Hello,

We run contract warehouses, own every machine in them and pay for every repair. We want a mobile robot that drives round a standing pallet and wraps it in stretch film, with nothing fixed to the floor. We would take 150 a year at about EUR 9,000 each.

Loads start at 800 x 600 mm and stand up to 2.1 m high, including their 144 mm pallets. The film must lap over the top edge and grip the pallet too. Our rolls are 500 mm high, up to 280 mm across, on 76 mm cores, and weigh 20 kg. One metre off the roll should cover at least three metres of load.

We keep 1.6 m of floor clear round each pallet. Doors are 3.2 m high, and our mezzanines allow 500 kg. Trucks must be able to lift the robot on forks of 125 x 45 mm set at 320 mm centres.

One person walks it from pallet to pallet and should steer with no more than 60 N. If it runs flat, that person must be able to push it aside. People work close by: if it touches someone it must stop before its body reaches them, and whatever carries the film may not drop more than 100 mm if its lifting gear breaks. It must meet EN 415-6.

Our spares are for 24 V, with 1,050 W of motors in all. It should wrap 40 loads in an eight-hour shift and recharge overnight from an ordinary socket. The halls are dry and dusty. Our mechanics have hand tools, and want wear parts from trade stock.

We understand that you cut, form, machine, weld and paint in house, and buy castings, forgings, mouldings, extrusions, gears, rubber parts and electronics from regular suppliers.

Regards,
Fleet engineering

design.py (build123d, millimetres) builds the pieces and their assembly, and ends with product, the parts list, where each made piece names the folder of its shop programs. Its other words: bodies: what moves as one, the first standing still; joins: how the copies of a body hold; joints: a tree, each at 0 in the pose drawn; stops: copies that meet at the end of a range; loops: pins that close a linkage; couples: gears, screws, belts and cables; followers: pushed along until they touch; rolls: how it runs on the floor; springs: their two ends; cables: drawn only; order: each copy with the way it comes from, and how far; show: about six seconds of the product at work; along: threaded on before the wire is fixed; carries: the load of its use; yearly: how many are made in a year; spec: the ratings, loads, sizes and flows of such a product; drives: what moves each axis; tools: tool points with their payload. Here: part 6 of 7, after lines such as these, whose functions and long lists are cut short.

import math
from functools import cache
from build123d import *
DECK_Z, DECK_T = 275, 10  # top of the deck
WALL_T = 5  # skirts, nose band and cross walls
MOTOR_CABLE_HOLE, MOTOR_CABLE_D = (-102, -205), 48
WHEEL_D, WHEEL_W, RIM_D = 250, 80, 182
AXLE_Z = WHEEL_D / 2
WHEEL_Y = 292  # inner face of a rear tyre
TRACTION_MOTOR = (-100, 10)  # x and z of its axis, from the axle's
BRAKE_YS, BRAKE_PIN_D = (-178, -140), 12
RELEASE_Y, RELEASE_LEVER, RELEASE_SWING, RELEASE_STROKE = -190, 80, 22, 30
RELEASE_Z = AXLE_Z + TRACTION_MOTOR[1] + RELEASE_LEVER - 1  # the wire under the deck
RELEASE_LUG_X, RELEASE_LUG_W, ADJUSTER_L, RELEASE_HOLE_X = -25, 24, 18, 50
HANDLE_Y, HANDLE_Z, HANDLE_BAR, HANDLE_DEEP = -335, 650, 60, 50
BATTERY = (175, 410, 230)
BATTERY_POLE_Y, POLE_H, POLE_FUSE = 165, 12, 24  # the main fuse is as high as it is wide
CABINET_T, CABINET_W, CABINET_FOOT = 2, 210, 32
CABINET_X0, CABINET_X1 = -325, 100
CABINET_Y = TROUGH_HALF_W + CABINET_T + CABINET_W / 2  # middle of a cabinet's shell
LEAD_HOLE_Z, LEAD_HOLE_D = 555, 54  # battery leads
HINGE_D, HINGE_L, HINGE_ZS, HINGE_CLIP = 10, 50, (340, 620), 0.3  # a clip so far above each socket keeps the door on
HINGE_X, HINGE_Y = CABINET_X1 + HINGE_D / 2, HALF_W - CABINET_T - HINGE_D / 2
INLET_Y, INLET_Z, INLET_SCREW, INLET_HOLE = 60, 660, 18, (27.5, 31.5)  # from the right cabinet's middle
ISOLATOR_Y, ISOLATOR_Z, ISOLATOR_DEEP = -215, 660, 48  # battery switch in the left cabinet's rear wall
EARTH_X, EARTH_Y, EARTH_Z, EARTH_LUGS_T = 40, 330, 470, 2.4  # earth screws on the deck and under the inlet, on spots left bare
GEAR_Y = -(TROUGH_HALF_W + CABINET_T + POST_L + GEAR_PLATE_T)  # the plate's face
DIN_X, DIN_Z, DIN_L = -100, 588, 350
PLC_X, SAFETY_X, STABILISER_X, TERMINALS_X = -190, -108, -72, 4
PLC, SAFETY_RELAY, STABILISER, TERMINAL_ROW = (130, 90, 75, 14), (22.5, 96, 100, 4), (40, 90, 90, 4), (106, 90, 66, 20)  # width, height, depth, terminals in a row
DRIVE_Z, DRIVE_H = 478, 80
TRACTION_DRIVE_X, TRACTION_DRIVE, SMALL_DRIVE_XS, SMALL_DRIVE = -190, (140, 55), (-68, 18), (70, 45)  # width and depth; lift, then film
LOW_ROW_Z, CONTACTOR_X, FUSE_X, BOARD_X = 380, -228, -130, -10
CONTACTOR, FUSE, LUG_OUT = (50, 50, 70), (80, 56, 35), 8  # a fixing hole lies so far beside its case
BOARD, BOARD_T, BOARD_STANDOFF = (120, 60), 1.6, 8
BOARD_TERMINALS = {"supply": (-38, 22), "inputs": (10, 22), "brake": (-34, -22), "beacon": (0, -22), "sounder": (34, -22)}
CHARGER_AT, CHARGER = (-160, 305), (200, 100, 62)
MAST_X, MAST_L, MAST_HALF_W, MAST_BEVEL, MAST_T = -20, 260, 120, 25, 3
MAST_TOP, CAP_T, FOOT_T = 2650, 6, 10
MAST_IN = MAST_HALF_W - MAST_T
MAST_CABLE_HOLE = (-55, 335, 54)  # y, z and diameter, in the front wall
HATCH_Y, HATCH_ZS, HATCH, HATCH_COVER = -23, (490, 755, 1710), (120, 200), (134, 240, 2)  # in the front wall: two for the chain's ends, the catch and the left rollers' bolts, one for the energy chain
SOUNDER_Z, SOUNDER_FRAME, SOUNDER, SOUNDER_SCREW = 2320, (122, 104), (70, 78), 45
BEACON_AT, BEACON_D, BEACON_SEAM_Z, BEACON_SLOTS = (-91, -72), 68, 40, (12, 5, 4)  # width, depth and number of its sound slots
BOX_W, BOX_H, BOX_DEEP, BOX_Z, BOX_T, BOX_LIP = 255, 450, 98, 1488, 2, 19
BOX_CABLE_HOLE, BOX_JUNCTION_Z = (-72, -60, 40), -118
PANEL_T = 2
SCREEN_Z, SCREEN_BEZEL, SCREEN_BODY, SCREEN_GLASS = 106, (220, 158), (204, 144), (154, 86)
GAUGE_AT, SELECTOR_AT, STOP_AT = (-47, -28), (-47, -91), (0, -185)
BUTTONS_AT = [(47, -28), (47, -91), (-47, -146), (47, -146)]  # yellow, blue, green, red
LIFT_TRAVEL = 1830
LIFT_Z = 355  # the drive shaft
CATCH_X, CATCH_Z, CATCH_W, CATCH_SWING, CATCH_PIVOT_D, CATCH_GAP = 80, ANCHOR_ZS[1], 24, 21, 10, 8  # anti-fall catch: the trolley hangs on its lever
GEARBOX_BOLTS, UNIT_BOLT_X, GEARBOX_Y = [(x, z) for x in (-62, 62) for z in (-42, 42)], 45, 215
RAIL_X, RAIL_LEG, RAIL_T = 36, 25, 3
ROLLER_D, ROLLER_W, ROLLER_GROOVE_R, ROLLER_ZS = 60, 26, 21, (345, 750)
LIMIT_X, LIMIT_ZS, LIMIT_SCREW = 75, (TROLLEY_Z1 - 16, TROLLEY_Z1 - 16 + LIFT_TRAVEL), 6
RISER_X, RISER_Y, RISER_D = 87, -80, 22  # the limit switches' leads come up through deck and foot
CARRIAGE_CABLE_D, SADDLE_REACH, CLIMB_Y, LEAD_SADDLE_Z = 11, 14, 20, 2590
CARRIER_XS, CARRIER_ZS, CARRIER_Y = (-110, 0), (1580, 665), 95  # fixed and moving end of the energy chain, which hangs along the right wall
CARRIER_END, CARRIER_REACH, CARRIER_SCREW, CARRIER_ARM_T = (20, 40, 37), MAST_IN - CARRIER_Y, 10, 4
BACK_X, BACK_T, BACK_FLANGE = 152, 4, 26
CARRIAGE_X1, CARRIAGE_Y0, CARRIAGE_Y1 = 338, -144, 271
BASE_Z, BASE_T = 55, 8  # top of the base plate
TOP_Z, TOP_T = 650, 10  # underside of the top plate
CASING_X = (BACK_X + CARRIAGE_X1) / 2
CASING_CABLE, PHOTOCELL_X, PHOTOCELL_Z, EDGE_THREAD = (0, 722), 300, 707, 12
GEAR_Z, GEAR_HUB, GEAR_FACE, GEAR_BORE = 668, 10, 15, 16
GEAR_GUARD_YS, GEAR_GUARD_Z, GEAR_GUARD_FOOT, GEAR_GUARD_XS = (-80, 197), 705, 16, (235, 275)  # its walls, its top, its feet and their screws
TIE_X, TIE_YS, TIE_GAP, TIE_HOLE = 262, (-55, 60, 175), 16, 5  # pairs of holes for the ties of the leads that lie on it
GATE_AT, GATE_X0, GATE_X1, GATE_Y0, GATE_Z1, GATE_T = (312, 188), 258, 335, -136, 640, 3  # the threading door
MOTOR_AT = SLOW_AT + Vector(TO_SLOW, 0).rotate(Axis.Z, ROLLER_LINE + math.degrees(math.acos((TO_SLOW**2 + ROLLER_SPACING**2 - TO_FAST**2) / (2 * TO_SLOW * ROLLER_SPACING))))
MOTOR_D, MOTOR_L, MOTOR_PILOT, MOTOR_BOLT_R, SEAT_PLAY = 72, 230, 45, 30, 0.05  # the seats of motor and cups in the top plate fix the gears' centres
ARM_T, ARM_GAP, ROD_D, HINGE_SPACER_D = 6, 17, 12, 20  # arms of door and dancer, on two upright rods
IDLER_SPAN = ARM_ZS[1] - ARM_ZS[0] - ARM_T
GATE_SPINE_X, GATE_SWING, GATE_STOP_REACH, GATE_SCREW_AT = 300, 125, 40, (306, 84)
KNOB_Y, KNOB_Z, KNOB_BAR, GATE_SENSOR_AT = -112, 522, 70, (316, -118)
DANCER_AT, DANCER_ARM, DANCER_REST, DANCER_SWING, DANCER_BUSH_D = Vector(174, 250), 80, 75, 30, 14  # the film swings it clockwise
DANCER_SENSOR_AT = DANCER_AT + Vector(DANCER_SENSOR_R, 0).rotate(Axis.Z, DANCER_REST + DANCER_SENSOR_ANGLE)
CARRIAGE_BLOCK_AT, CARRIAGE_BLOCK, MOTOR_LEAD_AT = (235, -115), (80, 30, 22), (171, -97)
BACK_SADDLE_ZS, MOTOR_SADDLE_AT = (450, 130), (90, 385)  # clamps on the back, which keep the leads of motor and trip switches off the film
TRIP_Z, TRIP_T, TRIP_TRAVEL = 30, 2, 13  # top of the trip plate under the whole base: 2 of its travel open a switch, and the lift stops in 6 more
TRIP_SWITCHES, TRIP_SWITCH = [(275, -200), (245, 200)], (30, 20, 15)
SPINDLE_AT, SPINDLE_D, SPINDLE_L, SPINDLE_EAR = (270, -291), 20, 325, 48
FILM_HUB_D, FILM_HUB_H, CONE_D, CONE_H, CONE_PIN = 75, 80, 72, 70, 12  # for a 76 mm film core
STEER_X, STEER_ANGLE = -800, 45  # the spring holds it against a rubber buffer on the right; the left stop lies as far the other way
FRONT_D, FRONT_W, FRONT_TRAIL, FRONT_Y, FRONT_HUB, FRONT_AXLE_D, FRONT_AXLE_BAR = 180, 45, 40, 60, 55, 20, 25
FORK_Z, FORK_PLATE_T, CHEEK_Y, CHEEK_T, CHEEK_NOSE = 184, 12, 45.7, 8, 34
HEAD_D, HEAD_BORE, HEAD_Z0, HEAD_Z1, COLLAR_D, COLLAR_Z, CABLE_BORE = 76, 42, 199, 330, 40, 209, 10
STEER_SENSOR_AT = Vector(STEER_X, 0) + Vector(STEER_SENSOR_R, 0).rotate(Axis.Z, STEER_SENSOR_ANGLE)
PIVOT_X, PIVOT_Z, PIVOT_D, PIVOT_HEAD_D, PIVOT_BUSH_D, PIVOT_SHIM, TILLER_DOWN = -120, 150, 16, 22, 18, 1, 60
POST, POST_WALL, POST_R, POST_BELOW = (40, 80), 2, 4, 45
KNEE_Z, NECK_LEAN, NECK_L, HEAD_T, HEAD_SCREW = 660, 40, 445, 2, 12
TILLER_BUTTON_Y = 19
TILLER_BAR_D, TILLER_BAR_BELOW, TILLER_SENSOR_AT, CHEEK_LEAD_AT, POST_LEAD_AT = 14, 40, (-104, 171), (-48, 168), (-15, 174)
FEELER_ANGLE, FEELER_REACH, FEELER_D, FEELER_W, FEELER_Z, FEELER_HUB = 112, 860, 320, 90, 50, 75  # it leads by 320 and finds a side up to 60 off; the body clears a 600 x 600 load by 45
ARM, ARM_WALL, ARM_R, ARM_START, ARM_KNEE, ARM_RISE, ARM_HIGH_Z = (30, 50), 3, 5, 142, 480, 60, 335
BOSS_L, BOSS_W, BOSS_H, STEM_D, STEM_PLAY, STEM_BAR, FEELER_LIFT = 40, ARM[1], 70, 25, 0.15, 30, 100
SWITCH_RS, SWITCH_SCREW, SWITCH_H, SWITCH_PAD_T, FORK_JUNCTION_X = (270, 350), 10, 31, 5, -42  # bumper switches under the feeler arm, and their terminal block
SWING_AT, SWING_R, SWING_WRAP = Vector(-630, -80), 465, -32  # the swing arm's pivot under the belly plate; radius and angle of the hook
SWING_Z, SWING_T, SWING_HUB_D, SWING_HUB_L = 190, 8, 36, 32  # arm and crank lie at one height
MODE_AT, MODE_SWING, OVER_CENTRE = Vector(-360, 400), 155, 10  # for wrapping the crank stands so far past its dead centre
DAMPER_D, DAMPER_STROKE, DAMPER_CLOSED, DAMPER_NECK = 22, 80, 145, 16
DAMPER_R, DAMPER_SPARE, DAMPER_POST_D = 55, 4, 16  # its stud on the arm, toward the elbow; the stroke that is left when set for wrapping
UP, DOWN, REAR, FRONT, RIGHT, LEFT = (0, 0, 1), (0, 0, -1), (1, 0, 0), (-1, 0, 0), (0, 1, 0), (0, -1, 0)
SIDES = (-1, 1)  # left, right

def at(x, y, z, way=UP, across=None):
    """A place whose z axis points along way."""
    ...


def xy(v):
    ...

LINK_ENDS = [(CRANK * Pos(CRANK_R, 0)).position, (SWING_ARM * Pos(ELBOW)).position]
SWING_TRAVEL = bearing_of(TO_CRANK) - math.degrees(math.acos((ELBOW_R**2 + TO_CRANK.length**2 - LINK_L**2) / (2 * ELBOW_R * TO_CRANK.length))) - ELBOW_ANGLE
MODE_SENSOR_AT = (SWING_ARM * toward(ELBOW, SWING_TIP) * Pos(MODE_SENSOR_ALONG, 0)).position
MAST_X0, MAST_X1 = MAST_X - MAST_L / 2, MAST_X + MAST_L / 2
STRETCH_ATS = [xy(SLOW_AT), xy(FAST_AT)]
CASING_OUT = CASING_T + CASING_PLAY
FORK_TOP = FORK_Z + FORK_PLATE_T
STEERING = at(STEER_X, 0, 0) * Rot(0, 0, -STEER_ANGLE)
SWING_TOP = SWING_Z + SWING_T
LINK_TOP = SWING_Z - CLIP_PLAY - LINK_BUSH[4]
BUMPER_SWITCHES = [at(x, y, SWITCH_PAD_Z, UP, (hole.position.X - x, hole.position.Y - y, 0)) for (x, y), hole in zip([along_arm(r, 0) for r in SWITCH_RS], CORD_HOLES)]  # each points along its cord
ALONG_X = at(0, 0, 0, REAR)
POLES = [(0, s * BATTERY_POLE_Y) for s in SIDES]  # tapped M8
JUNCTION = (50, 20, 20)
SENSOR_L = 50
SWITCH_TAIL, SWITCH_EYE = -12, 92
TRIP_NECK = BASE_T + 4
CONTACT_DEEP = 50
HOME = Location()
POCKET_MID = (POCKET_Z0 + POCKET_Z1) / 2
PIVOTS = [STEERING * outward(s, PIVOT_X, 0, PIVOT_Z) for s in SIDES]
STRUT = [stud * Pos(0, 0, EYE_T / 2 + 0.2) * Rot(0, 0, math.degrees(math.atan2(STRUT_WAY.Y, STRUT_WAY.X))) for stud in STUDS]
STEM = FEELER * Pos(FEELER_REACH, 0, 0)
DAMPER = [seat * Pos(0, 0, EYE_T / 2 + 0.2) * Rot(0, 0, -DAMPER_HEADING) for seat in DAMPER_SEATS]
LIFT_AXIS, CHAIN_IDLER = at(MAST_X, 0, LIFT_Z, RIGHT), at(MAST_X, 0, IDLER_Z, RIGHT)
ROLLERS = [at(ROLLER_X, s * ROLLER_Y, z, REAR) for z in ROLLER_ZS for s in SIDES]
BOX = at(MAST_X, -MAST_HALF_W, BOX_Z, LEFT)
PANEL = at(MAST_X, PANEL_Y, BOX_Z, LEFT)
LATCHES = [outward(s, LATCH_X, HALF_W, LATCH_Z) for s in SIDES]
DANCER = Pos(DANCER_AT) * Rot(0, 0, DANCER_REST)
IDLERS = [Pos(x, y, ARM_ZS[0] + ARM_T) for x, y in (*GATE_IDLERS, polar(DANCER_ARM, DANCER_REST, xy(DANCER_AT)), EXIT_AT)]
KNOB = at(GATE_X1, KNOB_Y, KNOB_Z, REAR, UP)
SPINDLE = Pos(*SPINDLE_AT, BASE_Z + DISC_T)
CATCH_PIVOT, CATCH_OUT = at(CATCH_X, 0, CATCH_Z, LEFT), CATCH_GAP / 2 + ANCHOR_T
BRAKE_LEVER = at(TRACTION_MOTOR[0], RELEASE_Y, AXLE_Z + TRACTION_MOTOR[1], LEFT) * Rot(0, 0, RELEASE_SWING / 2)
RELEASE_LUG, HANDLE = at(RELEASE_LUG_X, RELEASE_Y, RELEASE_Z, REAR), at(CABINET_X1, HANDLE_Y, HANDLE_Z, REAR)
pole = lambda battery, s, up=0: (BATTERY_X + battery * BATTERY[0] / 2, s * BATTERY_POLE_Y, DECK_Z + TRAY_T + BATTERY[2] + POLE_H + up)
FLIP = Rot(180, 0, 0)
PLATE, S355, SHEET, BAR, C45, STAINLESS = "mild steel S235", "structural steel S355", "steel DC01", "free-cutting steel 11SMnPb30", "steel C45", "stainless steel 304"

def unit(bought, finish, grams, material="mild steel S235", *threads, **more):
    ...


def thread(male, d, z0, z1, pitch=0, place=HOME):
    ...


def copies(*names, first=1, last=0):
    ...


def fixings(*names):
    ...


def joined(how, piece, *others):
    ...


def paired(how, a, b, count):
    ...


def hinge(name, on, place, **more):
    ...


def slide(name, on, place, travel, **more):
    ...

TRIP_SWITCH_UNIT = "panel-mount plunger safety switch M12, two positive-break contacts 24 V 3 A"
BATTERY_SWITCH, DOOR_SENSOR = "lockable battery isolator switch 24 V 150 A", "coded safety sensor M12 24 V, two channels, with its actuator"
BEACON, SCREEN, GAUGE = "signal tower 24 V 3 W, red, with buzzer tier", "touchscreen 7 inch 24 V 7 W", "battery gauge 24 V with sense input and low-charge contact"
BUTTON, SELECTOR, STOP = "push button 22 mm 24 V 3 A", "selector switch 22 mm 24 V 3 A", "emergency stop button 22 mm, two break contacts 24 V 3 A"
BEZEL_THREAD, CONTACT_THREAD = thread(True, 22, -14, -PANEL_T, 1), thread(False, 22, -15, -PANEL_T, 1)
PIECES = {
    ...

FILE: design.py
    "Battery": unit("sealed lead-acid traction battery 12 V 120 Ah", "black plastic", 36000, "PP", *[thread(False, 8, BATTERY[2], BATTERY[2] + POLE_H, place=Pos(*p)) for p in POLES]),
    "Charger": unit("battery charger 110/220 V to 24 V 15 A, with drive-inhibit contact", "aluminium", 1900, "aluminium 6063-T6"),
    "Mains inlet": unit("IEC C14 mains inlet 250 V 10 A with fuse drawer, T 6.3 A", "black plastic", 18, "PA6"),
    "Main fuse": unit("battery terminal fuse 80 A, M8", "black plastic", 40, "PA6", thread(True, 8, 2 - POLE_H, 0)),
    "Battery switch": unit(BATTERY_SWITCH, "black plastic", 140, "PA6", thread(False, 22, -15, -CABINET_T, 1)),
    "Battery switch knob": unit(BATTERY_SWITCH, "black plastic", 25, "PA6", thread(True, 22, -14, -CABINET_T, 1)),
    "Fuse block": unit("fuse block 100 A, a bus of three fuses, a bus of two and a minus bar", "black plastic", 190, "PA6"),
    "Contactor": unit("DC contactor 24 V 100 A", "black plastic", 420, "PA6"),
    "Traction drive": unit("DC motor controller 24 V 70 A", "aluminium", 700, "aluminium 6063-T6"),
    "Small drive": unit("DC motor controller 24 V 30 A, with brake output", "aluminium", 300, "aluminium 6063-T6"),
    "DIN rail": unit(f"DIN rail 35 x 7.5, {DIN_L} long", "zinc steel", 115),
    "PLC": unit("PLC 24 V 10 W, 24 inputs, 16 outputs, 2 analogue inputs, 3 analogue outputs", "light grey plastic", 480, "PC-ABS"),
    "Safety relay": unit("safety relay 24 V 2 W, two channels, three make contacts 6 A", "yellow plastic", 190, "PA6"),
    "Stabiliser": unit("DC-DC converter 24 V 5 A with fuse", "light grey plastic", 380, "PC-ABS"),
    "Terminal row": unit("row of 18 three-tier rail terminals and 2 of 32 A, 56 circuits", "light grey plastic", 380, "PA6"),
    "Terminal block": unit("pluggable terminal block 20 A", "light grey plastic", 30, "PA6"),
    "Carriage terminals": unit("pluggable terminal block, 2 ways of 32 A and 12 for signals", "light grey plastic", 70, "PA6"),
    "Proximity sensor": unit("inductive proximity sensor M12 24 V", "nickel", 25, "brass C360", thread(True, 12, 0, SENSOR_L - 8, 1)),
    "Door safety sensor": unit(DOOR_SENSOR, "nickel", 25, "brass C360", thread(True, 12, 0, SENSOR_L - 8, 1)),
    "Door actuator": unit(DOOR_SENSOR, "black plastic", 2, "PA6", thread(True, 12, 0, ARM_T, 1)),
    **{name: unit("analogue inductive sensor M12 24 V, 0 to 10 V", "nickel", 25, "brass C360", thread(True, 12, 0, SENSOR_L - 8, 1)) for name in ("Dancer sensor", "Steering sensor")},
    "Sensor nut": unit("sensor nut M12 x 1", "nickel", 4, "brass C360", thread(False, 12, 0, 4, 1)),
    "Limit switch": unit("inductive limit sensor 24 V, block 18 x 32", "orange plastic", 25, "ABS"),
    "Bumper switch": unit("rope-pull safety switch 24 V 3 A, opens when pulled or slack", "black plastic", 110, "PA6"),
    "Trip switch": unit(TRIP_SWITCH_UNIT, "black plastic", 25, "PA6", thread(True, 12, -TRIP_NECK, 0, 1)),
    "Trip plunger": unit(TRIP_SWITCH_UNIT, "stainless steel", 5, STAINLESS),
    "Photocell": unit("diffuse photocell M18 24 V, 1 m", "black plastic", 35, "ABS", thread(True, 18, -42, 0, 1)),
    "Photocell nut": unit("sensor nut M18 x 1", "black plastic", 2, "ABS", thread(False, 18, 0, 4, 1)),
    "Tiller button": unit("push button 16 mm 24 V 2 A", "stainless steel", 14, STAINLESS, thread(True, 16, -16, 0, 1)),
    "Tiller button nut": unit("panel nut M16 x 1", "nickel", 3, "brass C360", thread(False, 16, 0, 3, 1)),
    "Beacon base": unit(BEACON, "black plastic", 170, "ABS", thread(True, 20, -8, 0, 1.5)),
    "Beacon lens": unit(BEACON, "#b3202a plastic", 70, "PC"),
    "Beacon top": unit(BEACON, "black plastic", 80, "ABS"),
    "Sounder": unit("panel sounder 24 V 3 W", "black plastic", 160, "ABS"),
    "Touchscreen": unit(SCREEN, "#3a3c42 plastic", 520, "PC-ABS"),
    "Screen glass": unit(SCREEN, "#e4e8f0 plastic", 70, "glass"),
    "Screen clamp": unit("touchscreen clamp frame", "black plastic", 50, "PA6"),
    "Battery gauge": unit(GAUGE, "black plastic", 60, "ABS", thread(True, 52, -30, -PANEL_T, 1.5)),
    "Gauge ring": unit("ring nut M52 x 1.5", "black plastic", 8, "ABS", thread(False, 52, 0, 8, 1.5)),
    "Button bezel": unit(BUTTON, "chrome", 14, "zinc", BEZEL_THREAD),
    "Selector bezel": unit(SELECTOR, "chrome", 14, "zinc", BEZEL_THREAD),
    "Stop bezel": unit(STOP, "chrome", 14, "zinc", BEZEL_THREAD),
    "Button contacts": unit(BUTTON, "black plastic", 30, "PA6", CONTACT_THREAD),
    "Selector contacts": unit(SELECTOR, "black plastic", 36, "PA6", CONTACT_THREAD),
    "Stop contacts": unit(STOP, "black plastic", 36, "PA6", CONTACT_THREAD),
    "Yellow button": unit(BUTTON, "#e6c619 plastic", 3, "PC"),
    "Blue button": unit(BUTTON, "#1f5fb0 plastic", 3, "PC"),
    "Green button": unit(BUTTON, "#1c8a5a plastic", 3, "PC"),
    "Red button": unit(BUTTON, "#d22b3a plastic", 3, "PC"),
    "Selector knob": unit(SELECTOR, "black plastic", 6, "PA6"),
    "Emergency stop": unit(STOP, "#d22b3a plastic", 16, "PA6"),
    "Key ring": unit("wire key loop 1.5 mm", "steel", 3, STAINLESS, flexible=True),
    "Keys": unit("pair of cabinet keys on a tag", "#8a4a28 plastic", 30, "brass C360"),
}

SIDE_NAMES = ("left", "right")
IDLER_NAMES = ("entry idler", "wrap idler", "middle idler", "dancer idler", "exit idler")
IDLER_CARRIERS = ("threading door", "threading door", "threading door", "dancer", "lift")
STRETCH_NAMES = ("slow roller", "fast roller")
BODIES = {
    "frame": copies("Deck"),
    **{f"{side} wheel": [*copies("Half shaft", "Wheel key", "Rear wheel", "Rear tyre", "End washer", "Shaft end bolt", first=k), *copies("Hub screw", first=2 * k - 1, last=2 * k)]
       for k, side in enumerate(SIDE_NAMES, 1)},
    "steering": [*copies("Fork plate", "Left cheek", "Right cheek", "Fork tail", "Front axle", "Steering shaft", "Steering stop", "Tiller stop", "Spring pin", "Taper cone",
                         "Head bearing ring", "Steering washer", "Steering nut", "Pivot pin", "Pivot shim", "Pivot circlip", "Strut stud", "Strut circlip", "Guard wall", "Guard plate", "Guard lip",
                         "Bumper hoop", "Hoop bracket", "Switch pad", "Striker", "Arm flange", "Arm root", "Arm riser", "Arm end", "Feeler boss", "Feeler knob", "Terminal block", "Cheek grommet", "Proximity sensor"),
                 *copies("Front wheel bearings", "Axle washer", "Axle end bolt", "Bumper switch", "Terminal block screw", last=2), "Sensor nut-2",
                 *copies("Hoop nut", last=8), *fixings("Arm bolt", "Guard screw", "Hoop screw", "Switch screw")],
    **{f"{side} front wheel": copies("Front wheel", "Front tyre", first=k) for k, side in enumerate(SIDE_NAMES, 1)},
    "tiller": [*copies("Tiller post", "Tiller neck", "Tiller foot", "Tiller head", "Tiller grommet"), *copies("Tiller loop", "Tiller button", "Tiller button nut", "Pivot bush", "Head screw", "Head weld nut", last=2),
               *copies("Strut stud", "Strut circlip", first=2)],
    "gas spring": copies("Gas spring"),
    "gas spring rod": copies("Gas spring rod"),
    "mode lever": copies("Mode lever", "Lever pin", "Lever plug", "Mode shaft", "Mode crank", "Link pin", "Link circlip"),
    "mode link": ["Mode link-1", *copies("Link bush", last=2)],
    "swing arm": [*copies("Swing arm", "Swing hub"), *copies("Spring pin", "Link pin", "Link circlip", first=2), *copies("Mode bush", first=3, last=4), "Strut stud-3", "Strut circlip-4"],
    "damper": copies("Damper"),
    "damper rod": copies("Damper rod"),
    "brake release": copies("Release handle"),
    "brake lever": copies("Brake lever"),
    "feeler height": [*copies("Feeler stem", "Feeler bearings"), *copies("End washer", "Shaft end bolt", "Axle washer", "Axle end bolt", first=3)],
    "feeler wheel": copies("Feeler rim", "Feeler tyre"),
    "lift shaft": [*copies("Lift shaft", "Sprocket", "Lift output", "Bearing unit ring"), *copies("Lift key", last=2), *copies("Set screw", last=3)],
    "chain idler": copies("Chain idler"),
    "lift": [*copies("Trolley plate", "Trolley web", "Trolley flange", "Chain anchor", "Energy chain arm", "Nut bar", "Trolley grommet", "Catch pivot", "Catch nut", "Catch spring",
                     "Carriage back", "Carriage base", "Top plate", "Gear casing", "Gear guard", "Film motor", "Photocell", "Photocell nut", "Gland", "Gland nut", "Carriage terminals", "Motor lead grommet",
                     "Spindle disc", "Spindle", "Hub circlip", "Hub spring", "Door keeper", "Keeper nut", "Door safety sensor", "Dancer sensor", "Dancer spring", "Dancer buffer", "Buffer lug", "Spring anchor", "Exit shaft"),
             *copies("Catch cheek", "Hinge rod", "Stop pin", "Stop pin nut", "Trip switch", last=2), *copies("Top block", last=3),
             *copies("Roller bearing ring", "Roller spacer", "Bearing cup", "Stretch bearing", "Hinge spacer", last=4), *copies("Energy chain end", "Hub washer", first=2),
             *copies("Gear washer", "Gear end screw", first=3), *copies("Energy chain screw", first=3, last=4), *copies("Sensor nut", first=3, last=6),
             *copies("Terminal block screw", first=5, last=6), *copies("Idler bearing ring", first=9, last=10), *copies("Cable saddle", "Saddle screw", first=3, last=5),
             *fixings("Left roller bolt", "Right roller bolt", "Carriage bolt", "Cup screw", "Rod screw", "Exit shaft screw", "Top plate screw", "Motor screw", "Casing screw", "Gear guard screw", "Spindle bolt")],
    "catch": copies("Catch lever", "Catch pawl"),
    "trip plate": ["Trip plate-1", *copies("Trip hanger", "Hanger nut", last=4)],
    **{f"trip plunger {k}": [f"Trip plunger-{k}"] for k in (1, 2)},
    **{f"trolley roller {k}": copies("Trolley roller", "Roller bearing", "Roller circlip", first=k) for k in (1, 2, 3, 4)},
    **{name: [*copies("Roller tube", "Roller sleeve", "Bottom journal", "Top journal", "Gear key", "Gear washer", "Gear end screw", "Stretch bearing ring", first=k),
              f"Stretch bearing ring-{k + 2}", gear] for k, (name, gear) in enumerate(zip(STRETCH_NAMES, ("Slow gear-1", "Fast gear-1")), 1)},
    "film drive": [*copies("Film motor shaft", "Pinion"), "Gear key-3", *copies("Gear washer", "Gear end screw", first=4)],
    "threading door": [*copies("Threading door", "Knob housing", "Pivot tube", "Door actuator", "Door screw"), "Latch nut-3", *copies("Door arm", last=2), *copies("Idler shaft", last=3), *copies("Idler bearing ring", "Idler screw", last=6)],
    "door knob": copies("Door knob", "Knob tongue"),
    "dancer": ["Pivot tube-2", "Spring post-1", *copies("Dancer arm", "Dancer bush", last=2), "Idler shaft-4", *copies("Idler bearing ring", "Idler screw", first=7, last=8)],
    **{name: [f"Idler tube-{k}", *copies("Idler bearing", first=2 * k - 1, last=2 * k)] for k, name in enumerate(IDLER_NAMES, 1)},
    "film hub": [*copies("Film hub", "Core blade", "Hub washer"), *fixings("Blade screw")],
    "film cone": copies("Film cone"),
    **{f"{side} door": [*copies("Cabinet door", "Latch housing", "Latch nut", first=k), *copies("Hinge socket", first=2 * k - 1, last=2 * k)] for k, side in enumerate(SIDE_NAMES, 1)},
    **{f"{side} latch": copies("Latch barrel", "Latch tongue", first=k) for k, side in enumerate(SIDE_NAMES, 1)},
}

CABINETS = ("Left cabinet-1", "Right cabinet-1")
SKIRTS = copies("Skirt", "Right skirt")
MAST_HALVES = copies("Mast left half", "Mast right half")
IDLER_SHAFTS = [*copies("Idler shaft", last=4), "Exit shaft-1"]
JOINS = [  # MIG fillets, stitched on sheet of 2 mm and less; nuts are resistance-welded
    *joined("weld", "Deck-1", *copies("Head tube", "Nose band", "Nose wall", "Tail plate", "Battery tray", "Release lug"), *copies("Pocket wall", last=3), *SKIRTS, *copies("Axle saddle", last=2)),
    *[[skirt, f"Hood lug-{k}", "weld"] for k, skirt in enumerate(SKIRTS, 1)],
    *joined("weld", "Belly plate-1", "Nose band-1", "Pocket wall-1", "Pocket wall-3", "Swing pivot-1", "Damper post-1", *copies("Steering stop", first=2, last=3), "Buffer bracket-1", *SKIRTS),
    *joined("weld", "Right skirt-1", *copies("Mode lug", last=2)),
    *joined("weld", "Swing arm-1", "Swing hub-1", "Spring pin-2", "Link pin-2", "Strut stud-3"),
    *joined("weld", "Mode crank-1", "Mode shaft-1", "Link pin-1"),
    *joined("weld", "Hood roof-1", "Hood wall-1", *copies("Trough side", last=2)),
    *[join for k, cabinet in enumerate(CABINETS, 1) for join in [
        *joined("weld", cabinet, *copies("Cabinet wall", "Latch keeper", first=k), *copies("Hinge pin", first=2 * k - 1, last=2 * k)),
        *joined("weld", f"Cabinet door-{k}", *copies("Hinge socket", first=2 * k - 1, last=2 * k))]],
    *paired("weld", "Cabinet wall", "Cover ledge", 2),
    *joined("weld", "Cabinet wall-1", *copies("Plate post", last=4)),
    *joined("weld", "Mast left half-1", *copies("Mast right half", "Mast foot", "Rail", "Catch rack", "Bearing pad")),
    *joined("weld", "Mast right half-1", "Mast foot-1", "Rail-2", "Catch rack-2", "Gearbox pad-1"),
    *joined("weld", "Switch strip-1", "Strip lug-1"),
    *joined("weld", "Mast cap-1", *copies("Cap lug", last=2)),
    *joined("weld", "Idler bridge-1", *copies("Idler cheek", last=2)),
    *joined("weld", "Control box-1", *copies("Box end", last=2)),
    *joined("weld", "Trolley plate-1", "Trolley web-1", "Chain anchor-1", "Energy chain arm-1", *copies("Catch cheek", last=2)),
    *joined("weld", "Catch lever-1", "Catch pawl-1"),
    *joined("weld", "Trolley web-1", "Trolley flange-1"),
    *joined("weld", "Carriage back-1", "Carriage base-1", *copies("Top block", last=3)),
    *joined("weld", "Carriage base-1", "Buffer lug-1"),
    *joined("weld", "Threading door-1", *copies("Door arm", last=2)),
    *joined("weld", "Pivot tube-1", *copies("Door arm", last=2)),
    *joined("weld", "Pivot tube-2", *copies("Dancer arm", last=2)),
    *joined("weld", "Fork plate-1", *copies("Steering shaft", "Steering stop", "Spring pin", "Left cheek", "Right cheek")),
    *joined("weld", "Left cheek-1", *copies("Front axle", "Fork tail", "Tiller stop")),
    *joined("weld", "Right cheek-1", *copies("Front axle", "Fork tail", "Tiller stop", "Strut stud")),
    *joined("weld", "Tiller post-1", "Tiller foot-1", "Tiller neck-1"),
    *joined("weld", "Tiller neck-1", *copies("Tiller loop", last=2)),
    *joined("weld", "Tiller foot-1", "Strut stud-2"),
    *joined("weld", "Guard plate-1", "Guard wall-1"),
    *joined("weld", "Arm root-1", "Arm flange-1", "Arm riser-1", "Hoop bracket-1", "Switch pad-1", "Striker-1"),
    *joined("weld", "Arm end-1", "Arm riser-1", "Feeler boss-1"),
    *joined("weld", "Mast left half-1", *copies("Mast weld nut", last=4)),
    *joined("weld", "Control box-1", *copies("Box weld nut", last=6)),
    *joined("weld", "Tiller head-1", *copies("Head weld nut", last=2)),
    *joined("glue", "Guard wall-1", "Guard lip-1"),
    *[[half, f"Slot lip-{k}", "glue"] for k, half in enumerate(MAST_HALVES, 1)],
    *paired("glue", "Battery strap", "Strap foam", 2),
    *joined("glue", "Battery tray-1", *copies("Tray foam", last=2)),
    *paired("overmould", "Roller tube", "Roller sleeve", 2),
    *paired("press", "Roller tube", "Bottom journal", 2),
    *paired("press", "Roller tube", "Top journal", 2),
    *joined("press", "Head tube-1", "Taper cup-1", "Steering seal-1", "Head bearing-1"),
    *joined("press", "Tiller post-1", *copies("Pivot bush", last=2)),
    *paired("press", "Mode lug", "Mode bush", 2),
    *joined("press", "Swing hub-1", *copies("Mode bush", first=3, last=4)),
    *joined("press", "Mode link-1", *copies("Link bush", last=2)),
    *joined("press", "Lever pin-1", "Mode shaft-1", "Mode lever-1"),
    *joined("press", "Mode lever-1", "Lever plug-1"),
    *paired("press", "Dancer arm", "Dancer bush", 2),
    *paired("press", "Trolley roller", "Roller bearing", 4),
    *paired("press", "Bearing cup", "Stretch bearing", 4),
    *[[f"Idler tube-{(k + 1) // 2}", f"Idler bearing-{k}", "press"] for k in range(1, 11)],
    *[[IDLER_SHAFTS[(k - 1) // 2], f"Idler bearing ring-{k}", "press"] for k in range(1, 11)],
    *paired("press", "Bottom journal", "Stretch bearing ring", 2),
    *joined("snap", "DIN rail-1", *copies("PLC", "Safety relay", "Stabiliser", "Terminal row")),
    *joined("clamp", "Touchscreen-1", "Screen clamp-1"),
    *joined("linked", "Key ring-1", "Keys-1"),
    *joined("rests", "Key ring-1", "Emergency stop-1"),
]

UNLATCHED, DOOR_SWINGS = 90, (184, 182)  # each cabinet door swings right back; each latch has its own detent
JOINTS = [
    *[hinge(f"{side} wheel", "frame", at(0, s * (WHEEL_Y + WHEEL_W / 2), AXLE_Z, RIGHT)) for s, side in zip(SIDES, SIDE_NAMES)],
    hinge("steering", "frame", at(STEER_X, 0, DECK_Z), range=[0, 2 * STEER_ANGLE]),
    *[hinge(f"{side} front wheel", "steering", STEERING * at(FRONT_TRAIL, s * (FRONT_Y + FRONT_HUB / 2), FRONT_D / 2, RIGHT)) for s, side in zip(SIDES, SIDE_NAMES)],
    hinge("tiller", "steering", PIVOTS[0], range=[0, TILLER_DOWN]),
    hinge("gas spring", "steering", STRUT[0], range=[-15, 15]),
    slide("gas spring rod", "gas spring", STRUT[1] * ALONG_X, [-95, 3]),
    hinge("mode lever", "frame", at(*xy(MODE_AT), POCKET_MID, DOWN), range=[0, MODE_SWING]),
    hinge("mode link", "mode lever", Pos(*xy(LINK_ENDS[0]), LINK_TOP), range=[-5, MODE_SWING + 10]),
    hinge("swing arm", "frame", Pos(*xy(SWING_AT), SWING_Z), range=[-5, math.ceil(SWING_TRAVEL - SWING_WRAP)]),
    hinge("damper", "frame", DAMPER[0], range=[-10, 10]),
    slide("damper rod", "damper", DAMPER[1] * ALONG_X, [-DAMPER_SPARE, DAMPER_STROKE - DAMPER_SPARE]),
    slide("brake release", "frame", HANDLE, [0, RELEASE_STROKE], holds_by=["Release handle-1", "Release housing-1"]),
    hinge("brake lever", "frame", BRAKE_LEVER * FLIP, range=[0, RELEASE_SWING]),
    slide("feeler height", "steering", STEM * Pos(0, 0, ARM_HIGH_Z), [0, FEELER_LIFT], holds_by=["Feeler knob-1", "Feeler stem-1"]),
    hinge("feeler wheel", "feeler height", STEM * Pos(0, 0, FEELER_Z + FEELER_HUB / 2)),
    slide("lift", "frame", at(RAIL_X, 0, sum(ROLLER_ZS) / 2), [0, LIFT_TRAVEL]),
    hinge("catch", "lift", CATCH_PIVOT, range=[0, CATCH_SWING], holds_by="load"),
    slide("trip plate", "lift", Pos(CASING_X, 0, TRIP_Z), [0, TRIP_TRAVEL], holds_by="load"),
    *[slide(f"trip plunger {k}", "lift", Pos(*p, BASE_Z), [0, TRIP_TRAVEL]) for k, p in enumerate(TRIP_SWITCHES, 1)],
    hinge("lift shaft", "frame", LIFT_AXIS),
    hinge("chain idler", "frame", CHAIN_IDLER),
    *[hinge(f"trolley roller {k}", "lift", p * Pos(0, 0, ROLLER_W / 2)) for k, p in enumerate(ROLLERS, 1)],
    hinge("film drive", "lift", Pos(*xy(MOTOR_AT), GEAR_Z)),
    *[hinge(name, "lift", Pos(*p, GEAR_Z)) for name, p in zip(STRETCH_NAMES, STRETCH_ATS)],
    hinge("threading door", "lift", Pos(*GATE_AT, KNOB_Z), range=[0, GATE_SWING], after={"door knob": UNLATCHED}, holds_by=["Knob tongue-1", "Door keeper-1"]),
    hinge("door knob", "threading door", KNOB * FLIP, range=[0, UNLATCHED], holds_by=["Door knob-1", "Knob housing-1"]),
    hinge("dancer", "lift", DANCER * Pos(0, 0, KNOB_Z) * FLIP, range=[0, DANCER_SWING]),
    *[hinge(name, on, p * Pos(0, 0, IDLER_SPAN / 2)) for name, on, p in zip(IDLER_NAMES, IDLER_CARRIERS, IDLERS)],
    hinge("film hub", "lift", SPINDLE * Pos(0, 0, FILM_HUB_H / 2)),
    hinge("film cone", "lift", SPINDLE * Pos(0, 0, SPINDLE_L + CONE_H / 4)),
    *[joint for k, (s, side) in enumerate(zip(SIDES, SIDE_NAMES), 1) for joint in [
        hinge(f"{side} door", "frame", at(HINGE_X, s * HINGE_Y, sum(HINGE_ZS) / 2, (0, 0, -s)), range=[0, DOOR_SWINGS[k - 1]],
              after={f"{side} latch": UNLATCHED}, holds_by=[f"Latch tongue-{k}", f"Latch keeper-{k}"]),
        hinge(f"{side} latch", f"{side} door", LATCHES[k - 1], range=[0, UNLATCHED], holds_by=copies("Latch barrel", "Latch housing", first=k))]],
]

STOPS = [
    {"joint": "steering", "at": 0, "between": ["Striker-1", "Steering buffer-1"]},
    {"joint": "steering", "at": 2 * STEER_ANGLE, "between": ["Steering stop-1", "Belly plate-1"]},
    {"joint": "tiller", "at": 0, "between": ["Tiller post-1", "Fork plate-1"]},
    {"joint": "tiller", "at": TILLER_DOWN, "between": ["Tiller post-1", "Tiller stop-1"]},
    {"joint": "mode lever", "at": 0, "between": ["Mode crank-1", "Steering stop-2"]},
    {"joint": "mode lever", "at": MODE_SWING, "between": ["Swing arm-1", "Steering stop-3"]},
    {"joint": "feeler height", "at": 0, "between": ["End washer-3", "Feeler boss-1"]},
    {"joint": "feeler height", "at": FEELER_LIFT, "between": ["Feeler stem-1", "Feeler boss-1"]},
    {"joint": "lift", "at": 0, "between": ["Trolley plate-1", "Buffer-1"]},
    {"joint": "lift", "at": LIFT_TRAVEL, "between": ["Trolley plate-1", "Buffer-2"]},
    {"joint": "threading door", "at": 0, "between": ["Door arm-2", "Door keeper-1"]},
    {"joint": "threading door", "at": GATE_SWING, "between": ["Threading door-1", "Stop pin-2"]},
    *[{"joint": "catch", "at": end, "between": ["Catch lever-1", "Trolley plate-1"]} for end in (0, CATCH_SWING)],
    {"joint": "trip plate", "at": 0, "between": ["Trip hanger-1", "Carriage base-1"]},
    {"joint": "trip plate", "at": TRIP_TRAVEL, "between": ["Trip plate-1", "Sensor nut-5"]},
    {"joint": "dancer", "at": 0, "between": ["Dancer arm-1", "Dancer buffer-1"]},
    {"joint": "dancer", "at": DANCER_SWING, "between": ["Dancer arm-2", "Stop pin-1"]},
    *[{"joint": f"{side} door", "at": 0, "between": [f"Cabinet door-{k}", CABINETS[k - 1]]} for k, side in enumerate(SIDE_NAMES, 1)],
]


def routed(body, bend, corners, frame=HOME):
    """A cable's points on one body, each corner rounded to the radius bend."""
    ps = [(frame * Pos(*p)).position for p in corners]
    ways = [(b - a).normalized() for a, b in zip(ps, ps[1:])]
    stations = [(ps[0], ways[0])]
    for p, a, b in zip(ps[1:], ways, ways[1:]):
        back = bend * math.tan(math.radians(a.get_angle(b) / 2))
        stations += [(p - a * back, a), (p + b * back, b)]
    return [[body, [round(v, 2) for v in p], [round(v, 4) for v in way]] for p, way in [*stations, (ps[-1], ways[-1])]]


def cable(d, colour, *runs, bend=0):
    """Each run is a body, its corners and, if not the robot's, their frame; between two runs the cable is free. A lead bends at a little over three diameters."""
    return {"d": d, "finish": f"{colour} rubber", "through": [station for body, *way in runs for station in routed(body, bend or 3.4 * d, *way)]}


def lead(d, colour, *corners):
    return cable(d, colour, ("frame", corners))


def rail_terminal(x, size):
    width, high, deep, ways = size
    return lambda k, row: (x + (k - 0.5) * width / ways - width / 2, GEAR_Y - deep + 14, DIN_Z + row * (high / 2 - 6))


def leaving(terminal, y):
    """From a terminal of the control gear out to the layer y, in which the cable crosses the cabinet."""
    return [terminal, (terminal[0], y, terminal[2])]


def jumper(d, colour, a, b, y):
    return lead(d, colour, *leaving(a, y), *leaving(b, y)[::-1])


def to_deck_hole(terminal, y, dx, dy, z):
    x, hole_y = MOTOR_CABLE_HOLE[0] + dx, MOTOR_CABLE_HOLE[1] + dy
    return [*leaving(terminal, y), (x, y, z), (x, hole_y, z - 10)], (x, hole_y)


def under_deck(terminal, y, dx, dy, z, *onward):
    corners, hole = to_deck_hole(terminal, y, dx, dy, 328)
    return [*corners, (*hole, z), *onward]


def through_tunnel(terminal, y, x, z, *onward):
    """Under the control plate and in front of the mast; the first corner onward is only a y."""
    return [*leaving(terminal, y), (x, y, z), (x, onward[0], z), *onward[1:]]


def into_mast(terminal, y, x, dy, dz, *onward):
    hole_y, hole_z = MAST_CABLE_HOLE[0] + dy, MAST_CABLE_HOLE[1] + dz
    return through_tunnel(terminal, y, x, hole_z, hole_y, (onward[0], hole_y, hole_z), *onward[1:])


def into_hood(start, dy, dz, *onward):
    """From the corners start, the last of which gives the layer, out through the cabinet's front wall."""
    hole = (-CABINET_Y + dy, LEAD_HOLE_Z + dz)
    return [*start, (CABINET_X0 + 62, start[-1][1], hole[1]), (CABINET_X0 + 22, *hole), (CABINET_X0 - 40, *hole), *onward]


def past_hatches(x, y, last):
    """Up the mast from the front grommet, along the left wall until the hatch at the height last is passed."""
    z = MAST_CABLE_HOLE[1]
    return [(x, y, z + 50), (x, 18 - MAST_IN, z + 130), (x, 18 - MAST_IN, last + 150), (x, y, last + 300)]


def to_panel(d, x, deep, z, target, back):
    """From the control box's terminal block to the back of something on the panel."""
    start = (x, BOX_JUNCTION_Z + 10, BOX_T + deep)
    return cable(d, "grey", ("frame", [start, (x, z, start[2]), (*target, start[2]), (*target, BOX_DEEP + PANEL_T - back)], BOX))


plc, safety, stabiliser, terminal = (rail_terminal(*unit) for unit in ((PLC_X, PLC), (SAFETY_X, SAFETY_RELAY), (STABILISER_X, STABILISER), (TERMINALS_X, TERMINAL_ROW)))
traction_drive = lambda dx: (TRACTION_DRIVE_X + dx, GEAR_Y - TRACTION_DRIVE[1], DRIVE_Z - 30)
lift_drive, film_drive = ((lambda dx, x=x: (x + dx, GEAR_Y - SMALL_DRIVE[1], DRIVE_Z - 30)) for x in SMALL_DRIVE_XS)
contactor = lambda dx, dz: (CONTACTOR_X + dx, GEAR_Y - CONTACTOR[2], LOW_ROW_Z + dz)
fuse = lambda dx, dz=0: (FUSE_X + dx, GEAR_Y - FUSE[2], LOW_ROW_Z + dz)
isolator = lambda dy, dx=0: (CABINET_X1 - ISOLATOR_DEEP + dx, ISOLATOR_Y + dy, ISOLATOR_Z)
relay = lambda name: (BOARD_X + BOARD_TERMINALS[name][0], GEAR_Y - BOARD_STANDOFF - BOARD_T, LOW_ROW_Z + BOARD_TERMINALS[name][1])
BACK_LEAD_X = BACK_X + BACK_T + SADDLE_REACH
on_top = lambda x, y, up: (x, y, TOP_Z + TOP_T + up)  # in the gear casing

on_block = lambda dx, dy, up=CARRIAGE_BLOCK[2]: on_top(CARRIAGE_BLOCK_AT[0] + dx, CARRIAGE_BLOCK_AT[1] + dy, up)
down_carriage = lambda start, up, dx, dy, z: [start, on_top(*start[:2], up), on_top(BACK_LEAD_X + dx, MOTOR_LEAD_AT[1] + dy, up), (BACK_LEAD_X + dx, MOTOR_LEAD_AT[1] + dy, z)]
over_guard = lambda dx: [on_block(TIE_X + dx - CARRIAGE_BLOCK_AT[0], 5), (TIE_X + dx, CARRIAGE_BLOCK_AT[1] + 5, PHOTOCELL_Z), (TIE_X + dx, GEAR_GUARD_YS[1] - 8, PHOTOCELL_Z)]
in_carrier = lambda k, up: (CARRIER_XS[k], CARRIER_Y, CARRIER_ZS[k] + up)
ABOVE, BELOW = 1, -1  # rows of terminals
FORK_BLOCK_Z, SENSOR_TOP = FORK_Z - JUNCTION[2], SENSOR_L - ARM_GAP + 2 - TOP_T
MOTOR_X, MOTOR_Z = TRACTION_MOTOR[0], AXLE_Z + TRACTION_MOTOR[1]
BRAKE_LEAD_Z = MOTOR_Z - 28
CONDUIT = [(CABINET_X1 - HANDLE_DEEP, HANDLE_Y, HANDLE_Z), (-30, HANDLE_Y, HANDLE_Z), (75, HANDLE_Y, 440), (RELEASE_HOLE_X, RELEASE_Y, DECK_Z + 30),
           (RELEASE_HOLE_X, RELEASE_Y, RELEASE_Z), (RELEASE_LUG_X + WALL_T + ADJUSTER_L, RELEASE_Y, RELEASE_Z)]
BOX_HOLE_X, BOX_HOLE_Z = MAST_X + BOX_CABLE_HOLE[0], BOX_Z + BOX_CABLE_HOLE[1]
SENSE_X, GAUGE_BACK = BOX_HOLE_X - 10, (PANEL * Pos(*GAUGE_AT) * Pos(-12, 0, -40)).position
on_switch = lambda k, x, y=0: tuple((BUMPER_SWITCHES[k] * Pos(x, y, -SWITCH_H / 2)).position)
CLIMB_X, SADDLE_X, TRIP_LEAD_Z = MAST_X0 + MAST_T + SADDLE_REACH, MAST_X1 - MAST_T - SADDLE_REACH, BASE_Z + 7
LIMIT_WAYS = [[(RISER_X - 4, RISER_Y, LIMIT_ZS[0] - 110), (LIMIT_X + 4, -101, LIMIT_ZS[0] - 60), (LIMIT_X + 4, -101, LIMIT_ZS[0] - 16)],
              [(RISER_X + 4, RISER_Y, LEAD_SADDLE_Z - 200), (SADDLE_X, RISER_Y, LEAD_SADDLE_Z - 100), (SADDLE_X, RISER_Y, LIMIT_ZS[1] + 10), (LIMIT_X + 6, -94, LIMIT_ZS[1] + 10)]]
in_neck = lambda y, back: tuple((Pos(PIVOT_X, 0, KNEE_Z) * Rot(0, NECK_LEAN, 0) * Pos(0, y, NECK_L - back)).position)

# Supply rails
#   Mains 110/220 V 5 A: fused inlet to the charger, with earth, which also goes to a screw on the cabinet and one on the deck.
#   Battery 24 V, 120 Ah, 16 mm2: 80 A fuse on the plus pole, battery switch, then the fuse block's live bus, with the charger (15 A, fused 20), the stabiliser (fused 10) and the gauge (fused 1).
#   Behind the contactor: traction drive (26 A, 65 A peak) and the fuse block's switched bus, with lift drive (13 A, 25 A peak) and film drive (16 A, 30 A peak), each fused 25.
#   Control 24 V 5 A from the stabiliser, which the selector switches on: PLC, safety relay, touchscreen, sensors, encoder and relay board.
# Drivers and inputs
#   Traction motor: traction drive. Its spring brake (1 A, a varistor across its coil): a relay of the board, worked by the PLC, in series with a contact of the safety relay.
#   Beacon and sounder: the board's other two relays. Lift motor and its spring brake: first small drive; its encoder and the two limit switches: PLC inputs.
#   Buttons, selector and touchscreen: panel cable. Tiller buttons, tiller sensor and bumper switches: steering cable, through the hollow shaft. Steering sensor (analogue): its own lead.
#   Swing arm's sensor: its own lead to a PLC input. A wrap runs only with the tiller upright and the mode lever set for wrapping.
#   Gauge: a two-core sense lead straight from the fuse block's live bus and minus bar. Its low-charge contact goes by the panel cable to the PLC, which ends the wrap and starts no other.
#   Terminal row: 1 and 2 control supply, 3 to 5 steering, 6 to 10 panel, 11 charger, 12 steering sensor, 13 encoder, 14 and 15 limits, 16 to 18 carriage signals, 19 and 20 film motor.
# Safety loop
#   Emergency stop, bumper switches, door sensor, trip switches, the brake lever's contact and the charger's inhibit contact lie in series, in two channels, on the safety relay.
#   One of its contacts drops the contactor, which cuts all three drives and the lift's brake; another cuts the traction brake, whatever the PLC does.
#   The blue button, held, bridges the bumper and trip switches. Its break contacts open the drives' forward and lowering inputs and the traction drive's full-speed input,
#   so that the robot can only back off what it hit, at 10 m/min, and the carriage only rise.
#   With no power at all, the T-handle is pulled and twisted: the brake stays off, and the robot is pushed by hand.
# Steering sensor
#   It reads from straight to 49 degrees right. The steering peaks once at each corner (from 20 to 39 degrees on 1200 x 800, from 37 to 45 on 600 x 600), and the PLC counts four peaks to a lap.
#   A wrap ends between two corners, just past the least angle, where the mode lever has room to swing.
#   A feeler that misses the load passes its dead centre and falls on the buffer: the PLC starts no wrap there, and stops the drive when the steering has lain there for 0.2 s.
# Speeds
#   With the carriage up the robot would tip at 2.8 m/s2 sideways; the PLC limits the speed by the steering's angle to 0.9 m/s2.
#   Brake and tyres give 2.5 m/s2 on 460 kg, 54 ms after the hoop trips. From 40 m/min, as delivered, the robot stops in 125, where 226 are free before the fork and 153 before the nose;
#   at full lock in 145 of 179. Higher speeds, up to 90, lie behind the installer's password and are for a fenced area only.
CABLES = [
    # Battery, fuses, contactor and drives
    lead(8, "black", pole(-1, 1), pole(-1, 1, 32), pole(1, 1, 32), pole(1, 1)),
    lead(8, "red", *into_hood([isolator(-12), isolator(-12, -52), (-150, -290, ISOLATOR_Z - 5)], 10, 4, (pole(1, -1)[0], -225, pole(1, -1, 16)[2]),
                              (pole(1, -1)[0], -BATTERY_POLE_Y - POLE_FUSE / 2, pole(1, -1, 16)[2]))),
    lead(8, "red", isolator(12), isolator(12, -62), (-30, -346, ISOLATOR_Z), *leaving(fuse(-28, 16), -346)[::-1]),
    lead(8, "black", *into_hood(leaving(traction_drive(-55), -276), 0, -10, (-470, -235, 551), pole(-1, -1, 32), pole(-1, -1))),
    jumper(8, "red", fuse(-16, -2), contactor(12, -12), -275),
    jumper(8, "red", contactor(-12, 0), traction_drive(-30), -275),
    jumper(6, "red", contactor(10, 14), fuse(6, 16), -300),
    jumper(6, "black", traction_drive(-42), fuse(-28, -18), -314),
    jumper(6, "grey", fuse(20, 16), lift_drive(24), -250),
    jumper(6, "grey", fuse(32, 4), film_drive(24), -243),
    lead(12, "black", *under_deck(traction_drive(45), -300, -9, 0, 230, (MOTOR_X - 9, -90, 230), (MOTOR_X - 9, -90, MOTOR_Z + 49))),
    lead(8, "black", *through_tunnel(lift_drive(-22), -262, MAST_X - 172, 300, GEARBOX_Y, (MAST_X - 172, GEARBOX_Y, LIFT_Z - 2))),
    lead(5, "grey", *through_tunnel(lift_drive(12), -294, MAST_X - 209, 292, GEARBOX_Y, (MAST_X - 209, GEARBOX_Y, LIFT_Z + 2))),
    jumper(6, "black", film_drive(0), terminal(20, ABOVE), -258),
    # Charger
    lead(7, "black", (CABINET_X1 - 24, CABINET_Y + INLET_Y, INLET_Z), (-20, CABINET_Y + INLET_Y, INLET_Z), (-20, CABINET_Y + INLET_Y, 305), (CHARGER_AT[0] + CHARGER[0] / 2, CABINET_Y + INLET_Y, 305)),
    lead(8, "black", *through_tunnel(fuse(0, -18), -322, -212, 296, CHARGER_AT[1] - CHARGER[1] / 2)),
    lead(4, "grey", *through_tunnel(terminal(11, BELOW), -326, -240, 284, CHARGER_AT[1] - CHARGER[1] / 2)),
    lead(3, "green", (CABINET_X1 - 24, EARTH_Y, INLET_Z), (60, EARTH_Y, INLET_Z), (60, EARTH_Y, EARTH_Z + 25), (CABINET_X1 - 4, EARTH_Y, EARTH_Z + 25), (CABINET_X1 - 4, EARTH_Y, EARTH_Z + 5)),
    lead(3, "green", (CABINET_X1 - 4, EARTH_Y, EARTH_Z - 5), (CABINET_X1 - 4, EARTH_Y, 305), (EARTH_X + 22, EARTH_Y, 300), (EARTH_X + 4, EARTH_Y, DECK_Z + EARTH_LUGS_T)),
    # Control supply and signals
    jumper(4, "grey", fuse(-10, 18), stabiliser(4, BELOW), -270),
    jumper(4, "grey", stabiliser(3, ABOVE), terminal(2, ABOVE), -276),
    jumper(4, "grey", stabiliser(1, ABOVE), plc(12, ABOVE), -286),
    jumper(4, "grey", stabiliser(2, BELOW), safety(2, BELOW), -280),
    jumper(4, "grey", safety(1, BELOW), contactor(18, 2), -283),
    jumper(5, "grey", safety(2, ABOVE), terminal(4, ABOVE), -292),
    jumper(7, "grey", plc(6, ABOVE), terminal(10, ABOVE), -322),
    jumper(4, "grey", plc(8, BELOW), traction_drive(10), -256),
    jumper(4, "grey", plc(12, BELOW), lift_drive(0), -256),
    jumper(4, "grey", plc(14, BELOW), film_drive(-24), -268),
    jumper(5, "grey", plc(10, BELOW), relay("inputs"), -330),
    jumper(4, "grey", terminal(1, BELOW), relay("supply"), -336),
    jumper(4, "grey", relay("brake"), safety(4, BELOW), -306),
    jumper(4, "grey", terminal(6, BELOW), traction_drive(26), -248),
    lead(5, "grey", *under_deck(safety(3, BELOW), -292, 4, -14, BRAKE_LEAD_Z, (MOTOR_CABLE_HOLE[0] + 4, BRAKE_YS[0], BRAKE_LEAD_Z))),
    lead(5, "grey", *through_tunnel(terminal(13, BELOW), -332, MAST_X - 236, 292, GEARBOX_Y, (MAST_X - 236, GEARBOX_Y, LIFT_Z + 15))),
    *[lead(3.5, "grey", *under_deck(terminal(14 + k, BELOW), -284 - 5 * k, 14, -9 + 4 * k, 248 + 5 * k, (RISER_X - 4 + 8 * k, RISER_Y, 248 + 5 * k), *way)) for k, way in enumerate(LIMIT_WAYS)],
    lead(3.5, "grey", *into_hood(leaving(terminal(12, BELOW), -338), -12, 6, (-640, -250, 560), (*xy(STEER_SENSOR_AT), 545), (*xy(STEER_SENSOR_AT), FORK_TOP + 2 + SENSOR_L))),
    lead(3.5, "grey", *into_hood(leaving(plc(4, BELOW), -305), -14, -6, (*xy(MODE_SENSOR_AT), LEAD_HOLE_Z - 6), (*xy(MODE_SENSOR_AT), SWING_TOP + 2 + SENSOR_L))),
    # Mast and panel
    lead(10, "grey", *into_mast(terminal(8, BELOW), -300, -208, -8, -10, BOX_HOLE_X, *past_hatches(BOX_HOLE_X, MAST_CABLE_HOLE[0] - 8, HATCH_ZS[1]),
                                (BOX_HOLE_X, MAST_CABLE_HOLE[0] - 8, BOX_HOLE_Z), (BOX_HOLE_X, -152, BOX_HOLE_Z), (MAST_X + 20, -142, BOX_HOLE_Z), (MAST_X + 20, -137, BOX_Z + BOX_JUNCTION_Z + JUNCTION[1] / 2))),
    lead(4, "red", *into_mast(fuse(-34, 0), -262, -196, -10, 4, SENSE_X, *past_hatches(SENSE_X, MAST_CABLE_HOLE[0] - 10, HATCH_ZS[1]), (SENSE_X, MAST_CABLE_HOLE[0] - 10, BOX_HOLE_Z),
                              (SENSE_X, -150, BOX_HOLE_Z), (GAUGE_BACK.X, -150, GAUGE_BACK.Z), tuple(GAUGE_BACK))),  # the gauge's sense lead
    lead(5, "grey", *into_mast(relay("beacon"), -272, -236, 10, 2, -125, *past_hatches(-125, MAST_CABLE_HOLE[0] + 10, HATCH_ZS[2]),
                               (-125, MAST_CABLE_HOLE[0] + 10, 2450), (*BEACON_AT, 2560), (*BEACON_AT, MAST_TOP - 8))),
    lead(5, "grey", *into_mast(relay("sounder"), -281, -224, 2, 3, -112, *past_hatches(-112, MAST_CABLE_HOLE[0] + 2, HATCH_ZS[2]),
                               (-112, MAST_CABLE_HOLE[0] + 2, SOUNDER_Z), (MAST_X, MAST_CABLE_HOLE[0] + 2, SOUNDER_Z), (MAST_X, 28 - MAST_HALF_W, SOUNDER_Z))),
    to_panel(6, 0, 10, 20, (30, SCREEN_Z), 36),
    *[to_panel(3.5, x, deep, z, target, back) for x, deep, z, target, back in (
        (-6, 5, -70, GAUGE_AT, 40), (6, 5, -70, BUTTONS_AT[0], CONTACT_DEEP), (11, 5, SELECTOR_AT[1], BUTTONS_AT[1], CONTACT_DEEP), (-14, 10, SELECTOR_AT[1], SELECTOR_AT, CONTACT_DEEP))],
    *[cable(3.5, "grey", ("frame", [(x / 3, BOX_JUNCTION_Z - 10, 12), *[(x / 3, y, 12)] * bool(x), (x, y, 12), (x, y, BOX_DEEP + PANEL_T - CONTACT_DEEP)], BOX)) for x, y in (*BUTTONS_AT[2:], STOP_AT)],
    # Carriage
    cable(CARRIAGE_CABLE_D, "black",
          ("frame", into_mast(terminal(19, BELOW), -312, -250, 10, -10, -92, (CLIMB_X, 55, MAST_CABLE_HOLE[1] - 10), (CLIMB_X, 55, 1100), (CLIMB_X, CLIMB_Y, 1300),
                              (CLIMB_X, CLIMB_Y, CARRIER_ZS[0] + 70), in_carrier(0, 70), in_carrier(0, -40))),
          ("lift", [in_carrier(1, -40), (CARRIER_XS[1], CARRIER_Y, CASING_CABLE[1]), (RAIL_X - 2, *CASING_CABLE), (190, *CASING_CABLE), (*CARRIAGE_BLOCK_AT, CASING_CABLE[1]), on_block(0, 0)])),
    {**cable(18, "black", ("frame", [in_carrier(0, -CARRIER_END[1] / 2), in_carrier(0, -40)]), ("lift", [in_carrier(1, -40), in_carrier(1, -CARRIER_END[1] / 2)])), "finish": "black plastic"},
    cable(7, "black", ("lift", [*down_carriage(on_block(-18, 0), 54, -2, 0, MOTOR_SADDLE_AT[1]), (BACK_LEAD_X - 2, MOTOR_AT.Y, MOTOR_SADDLE_AT[1]),
                                (MOTOR_AT.X + 10, MOTOR_AT.Y, MOTOR_SADDLE_AT[1]), (MOTOR_AT.X + 10, MOTOR_AT.Y, TOP_Z - MOTOR_L)])),
    *[cable(3.5, "grey", ("lift", [*down_carriage(on_block(-32, 6 + 3 * s), 38, 3.2, 1.9 * s, TRIP_LEAD_Z), (*via, TRIP_LEAD_Z), (x - 40, y, TRIP_LEAD_Z), (x - TRIP_SWITCH[0] / 2, y, TRIP_LEAD_Z)]))
      for (x, y), s, via in zip(TRIP_SWITCHES, SIDES, ((192, -120), (174, 120)))],
    cable(3.5, "grey", ("lift", [on_block(35, -5), on_block(35, -5, 45), on_top(*GATE_SENSOR_AT, 45), on_top(*GATE_SENSOR_AT, SENSOR_TOP)])),
    cable(3.5, "grey", ("lift", [*over_guard(-2), (*xy(DANCER_SENSOR_AT), PHOTOCELL_Z), on_top(*xy(DANCER_SENSOR_AT), SENSOR_TOP)])),
    cable(3.5, "grey", ("lift", [*over_guard(2), (PHOTOCELL_X, GEAR_GUARD_YS[1] + 20, PHOTOCELL_Z), (PHOTOCELL_X, CARRIAGE_Y1 + CASING_OUT - 42, PHOTOCELL_Z)])),
    # Steering, tiller and bumper
    cable(6, "grey", ("frame", into_hood(leaving(terminal(4, BELOW), -330), -5, 14, (-660, -262, 560), (STEER_X, 0, 530), (STEER_X, 0, 470))),
          ("steering", [(0, 0, HEAD_Z1 + 32), (0, 0, FORK_BLOCK_Z - 24), (FORK_JUNCTION_X, 0, FORK_BLOCK_Z - 24), (FORK_JUNCTION_X, 0, FORK_BLOCK_Z)], STEERING)),
    *[cable(3, "grey", ("steering", [(FORK_JUNCTION_X - 10, y, POST_LEAD_AT[1]), (FORK_JUNCTION_X - 12, y, POST_LEAD_AT[1])], STEERING),
            ("tiller", [(PIVOT_X + POST[0] / 2 + 2, y, POST_LEAD_AT[1]), (PIVOT_X, y, POST_LEAD_AT[1]), (PIVOT_X, y, KNEE_Z), in_neck(s * TILLER_BUTTON_Y, 90), in_neck(s * TILLER_BUTTON_Y, 18)], STEERING))
      for s in SIDES for y in [POST_LEAD_AT[0] + 2 * s]],
    cable(3.5, "grey", ("steering", [(TILLER_SENSOR_AT[0], CHEEK_Y + 0.8 + SENSOR_L, TILLER_SENSOR_AT[1]), (TILLER_SENSOR_AT[0], 112, TILLER_SENSOR_AT[1]), (CHEEK_LEAD_AT[0] + 1.5, 112, CHEEK_LEAD_AT[1] + 1.5),
                                     (CHEEK_LEAD_AT[0] + 1.5, JUNCTION[0] / 2, CHEEK_LEAD_AT[1] + 1.5)], STEERING)),
    cable(3.5, "grey", ("steering", [on_switch(1, SWITCH_TAIL), on_switch(1, SWITCH_TAIL - 30), on_switch(0, SWITCH_TAIL - 30, -4), on_switch(0, SWITCH_TAIL, -4)], STEERING)),
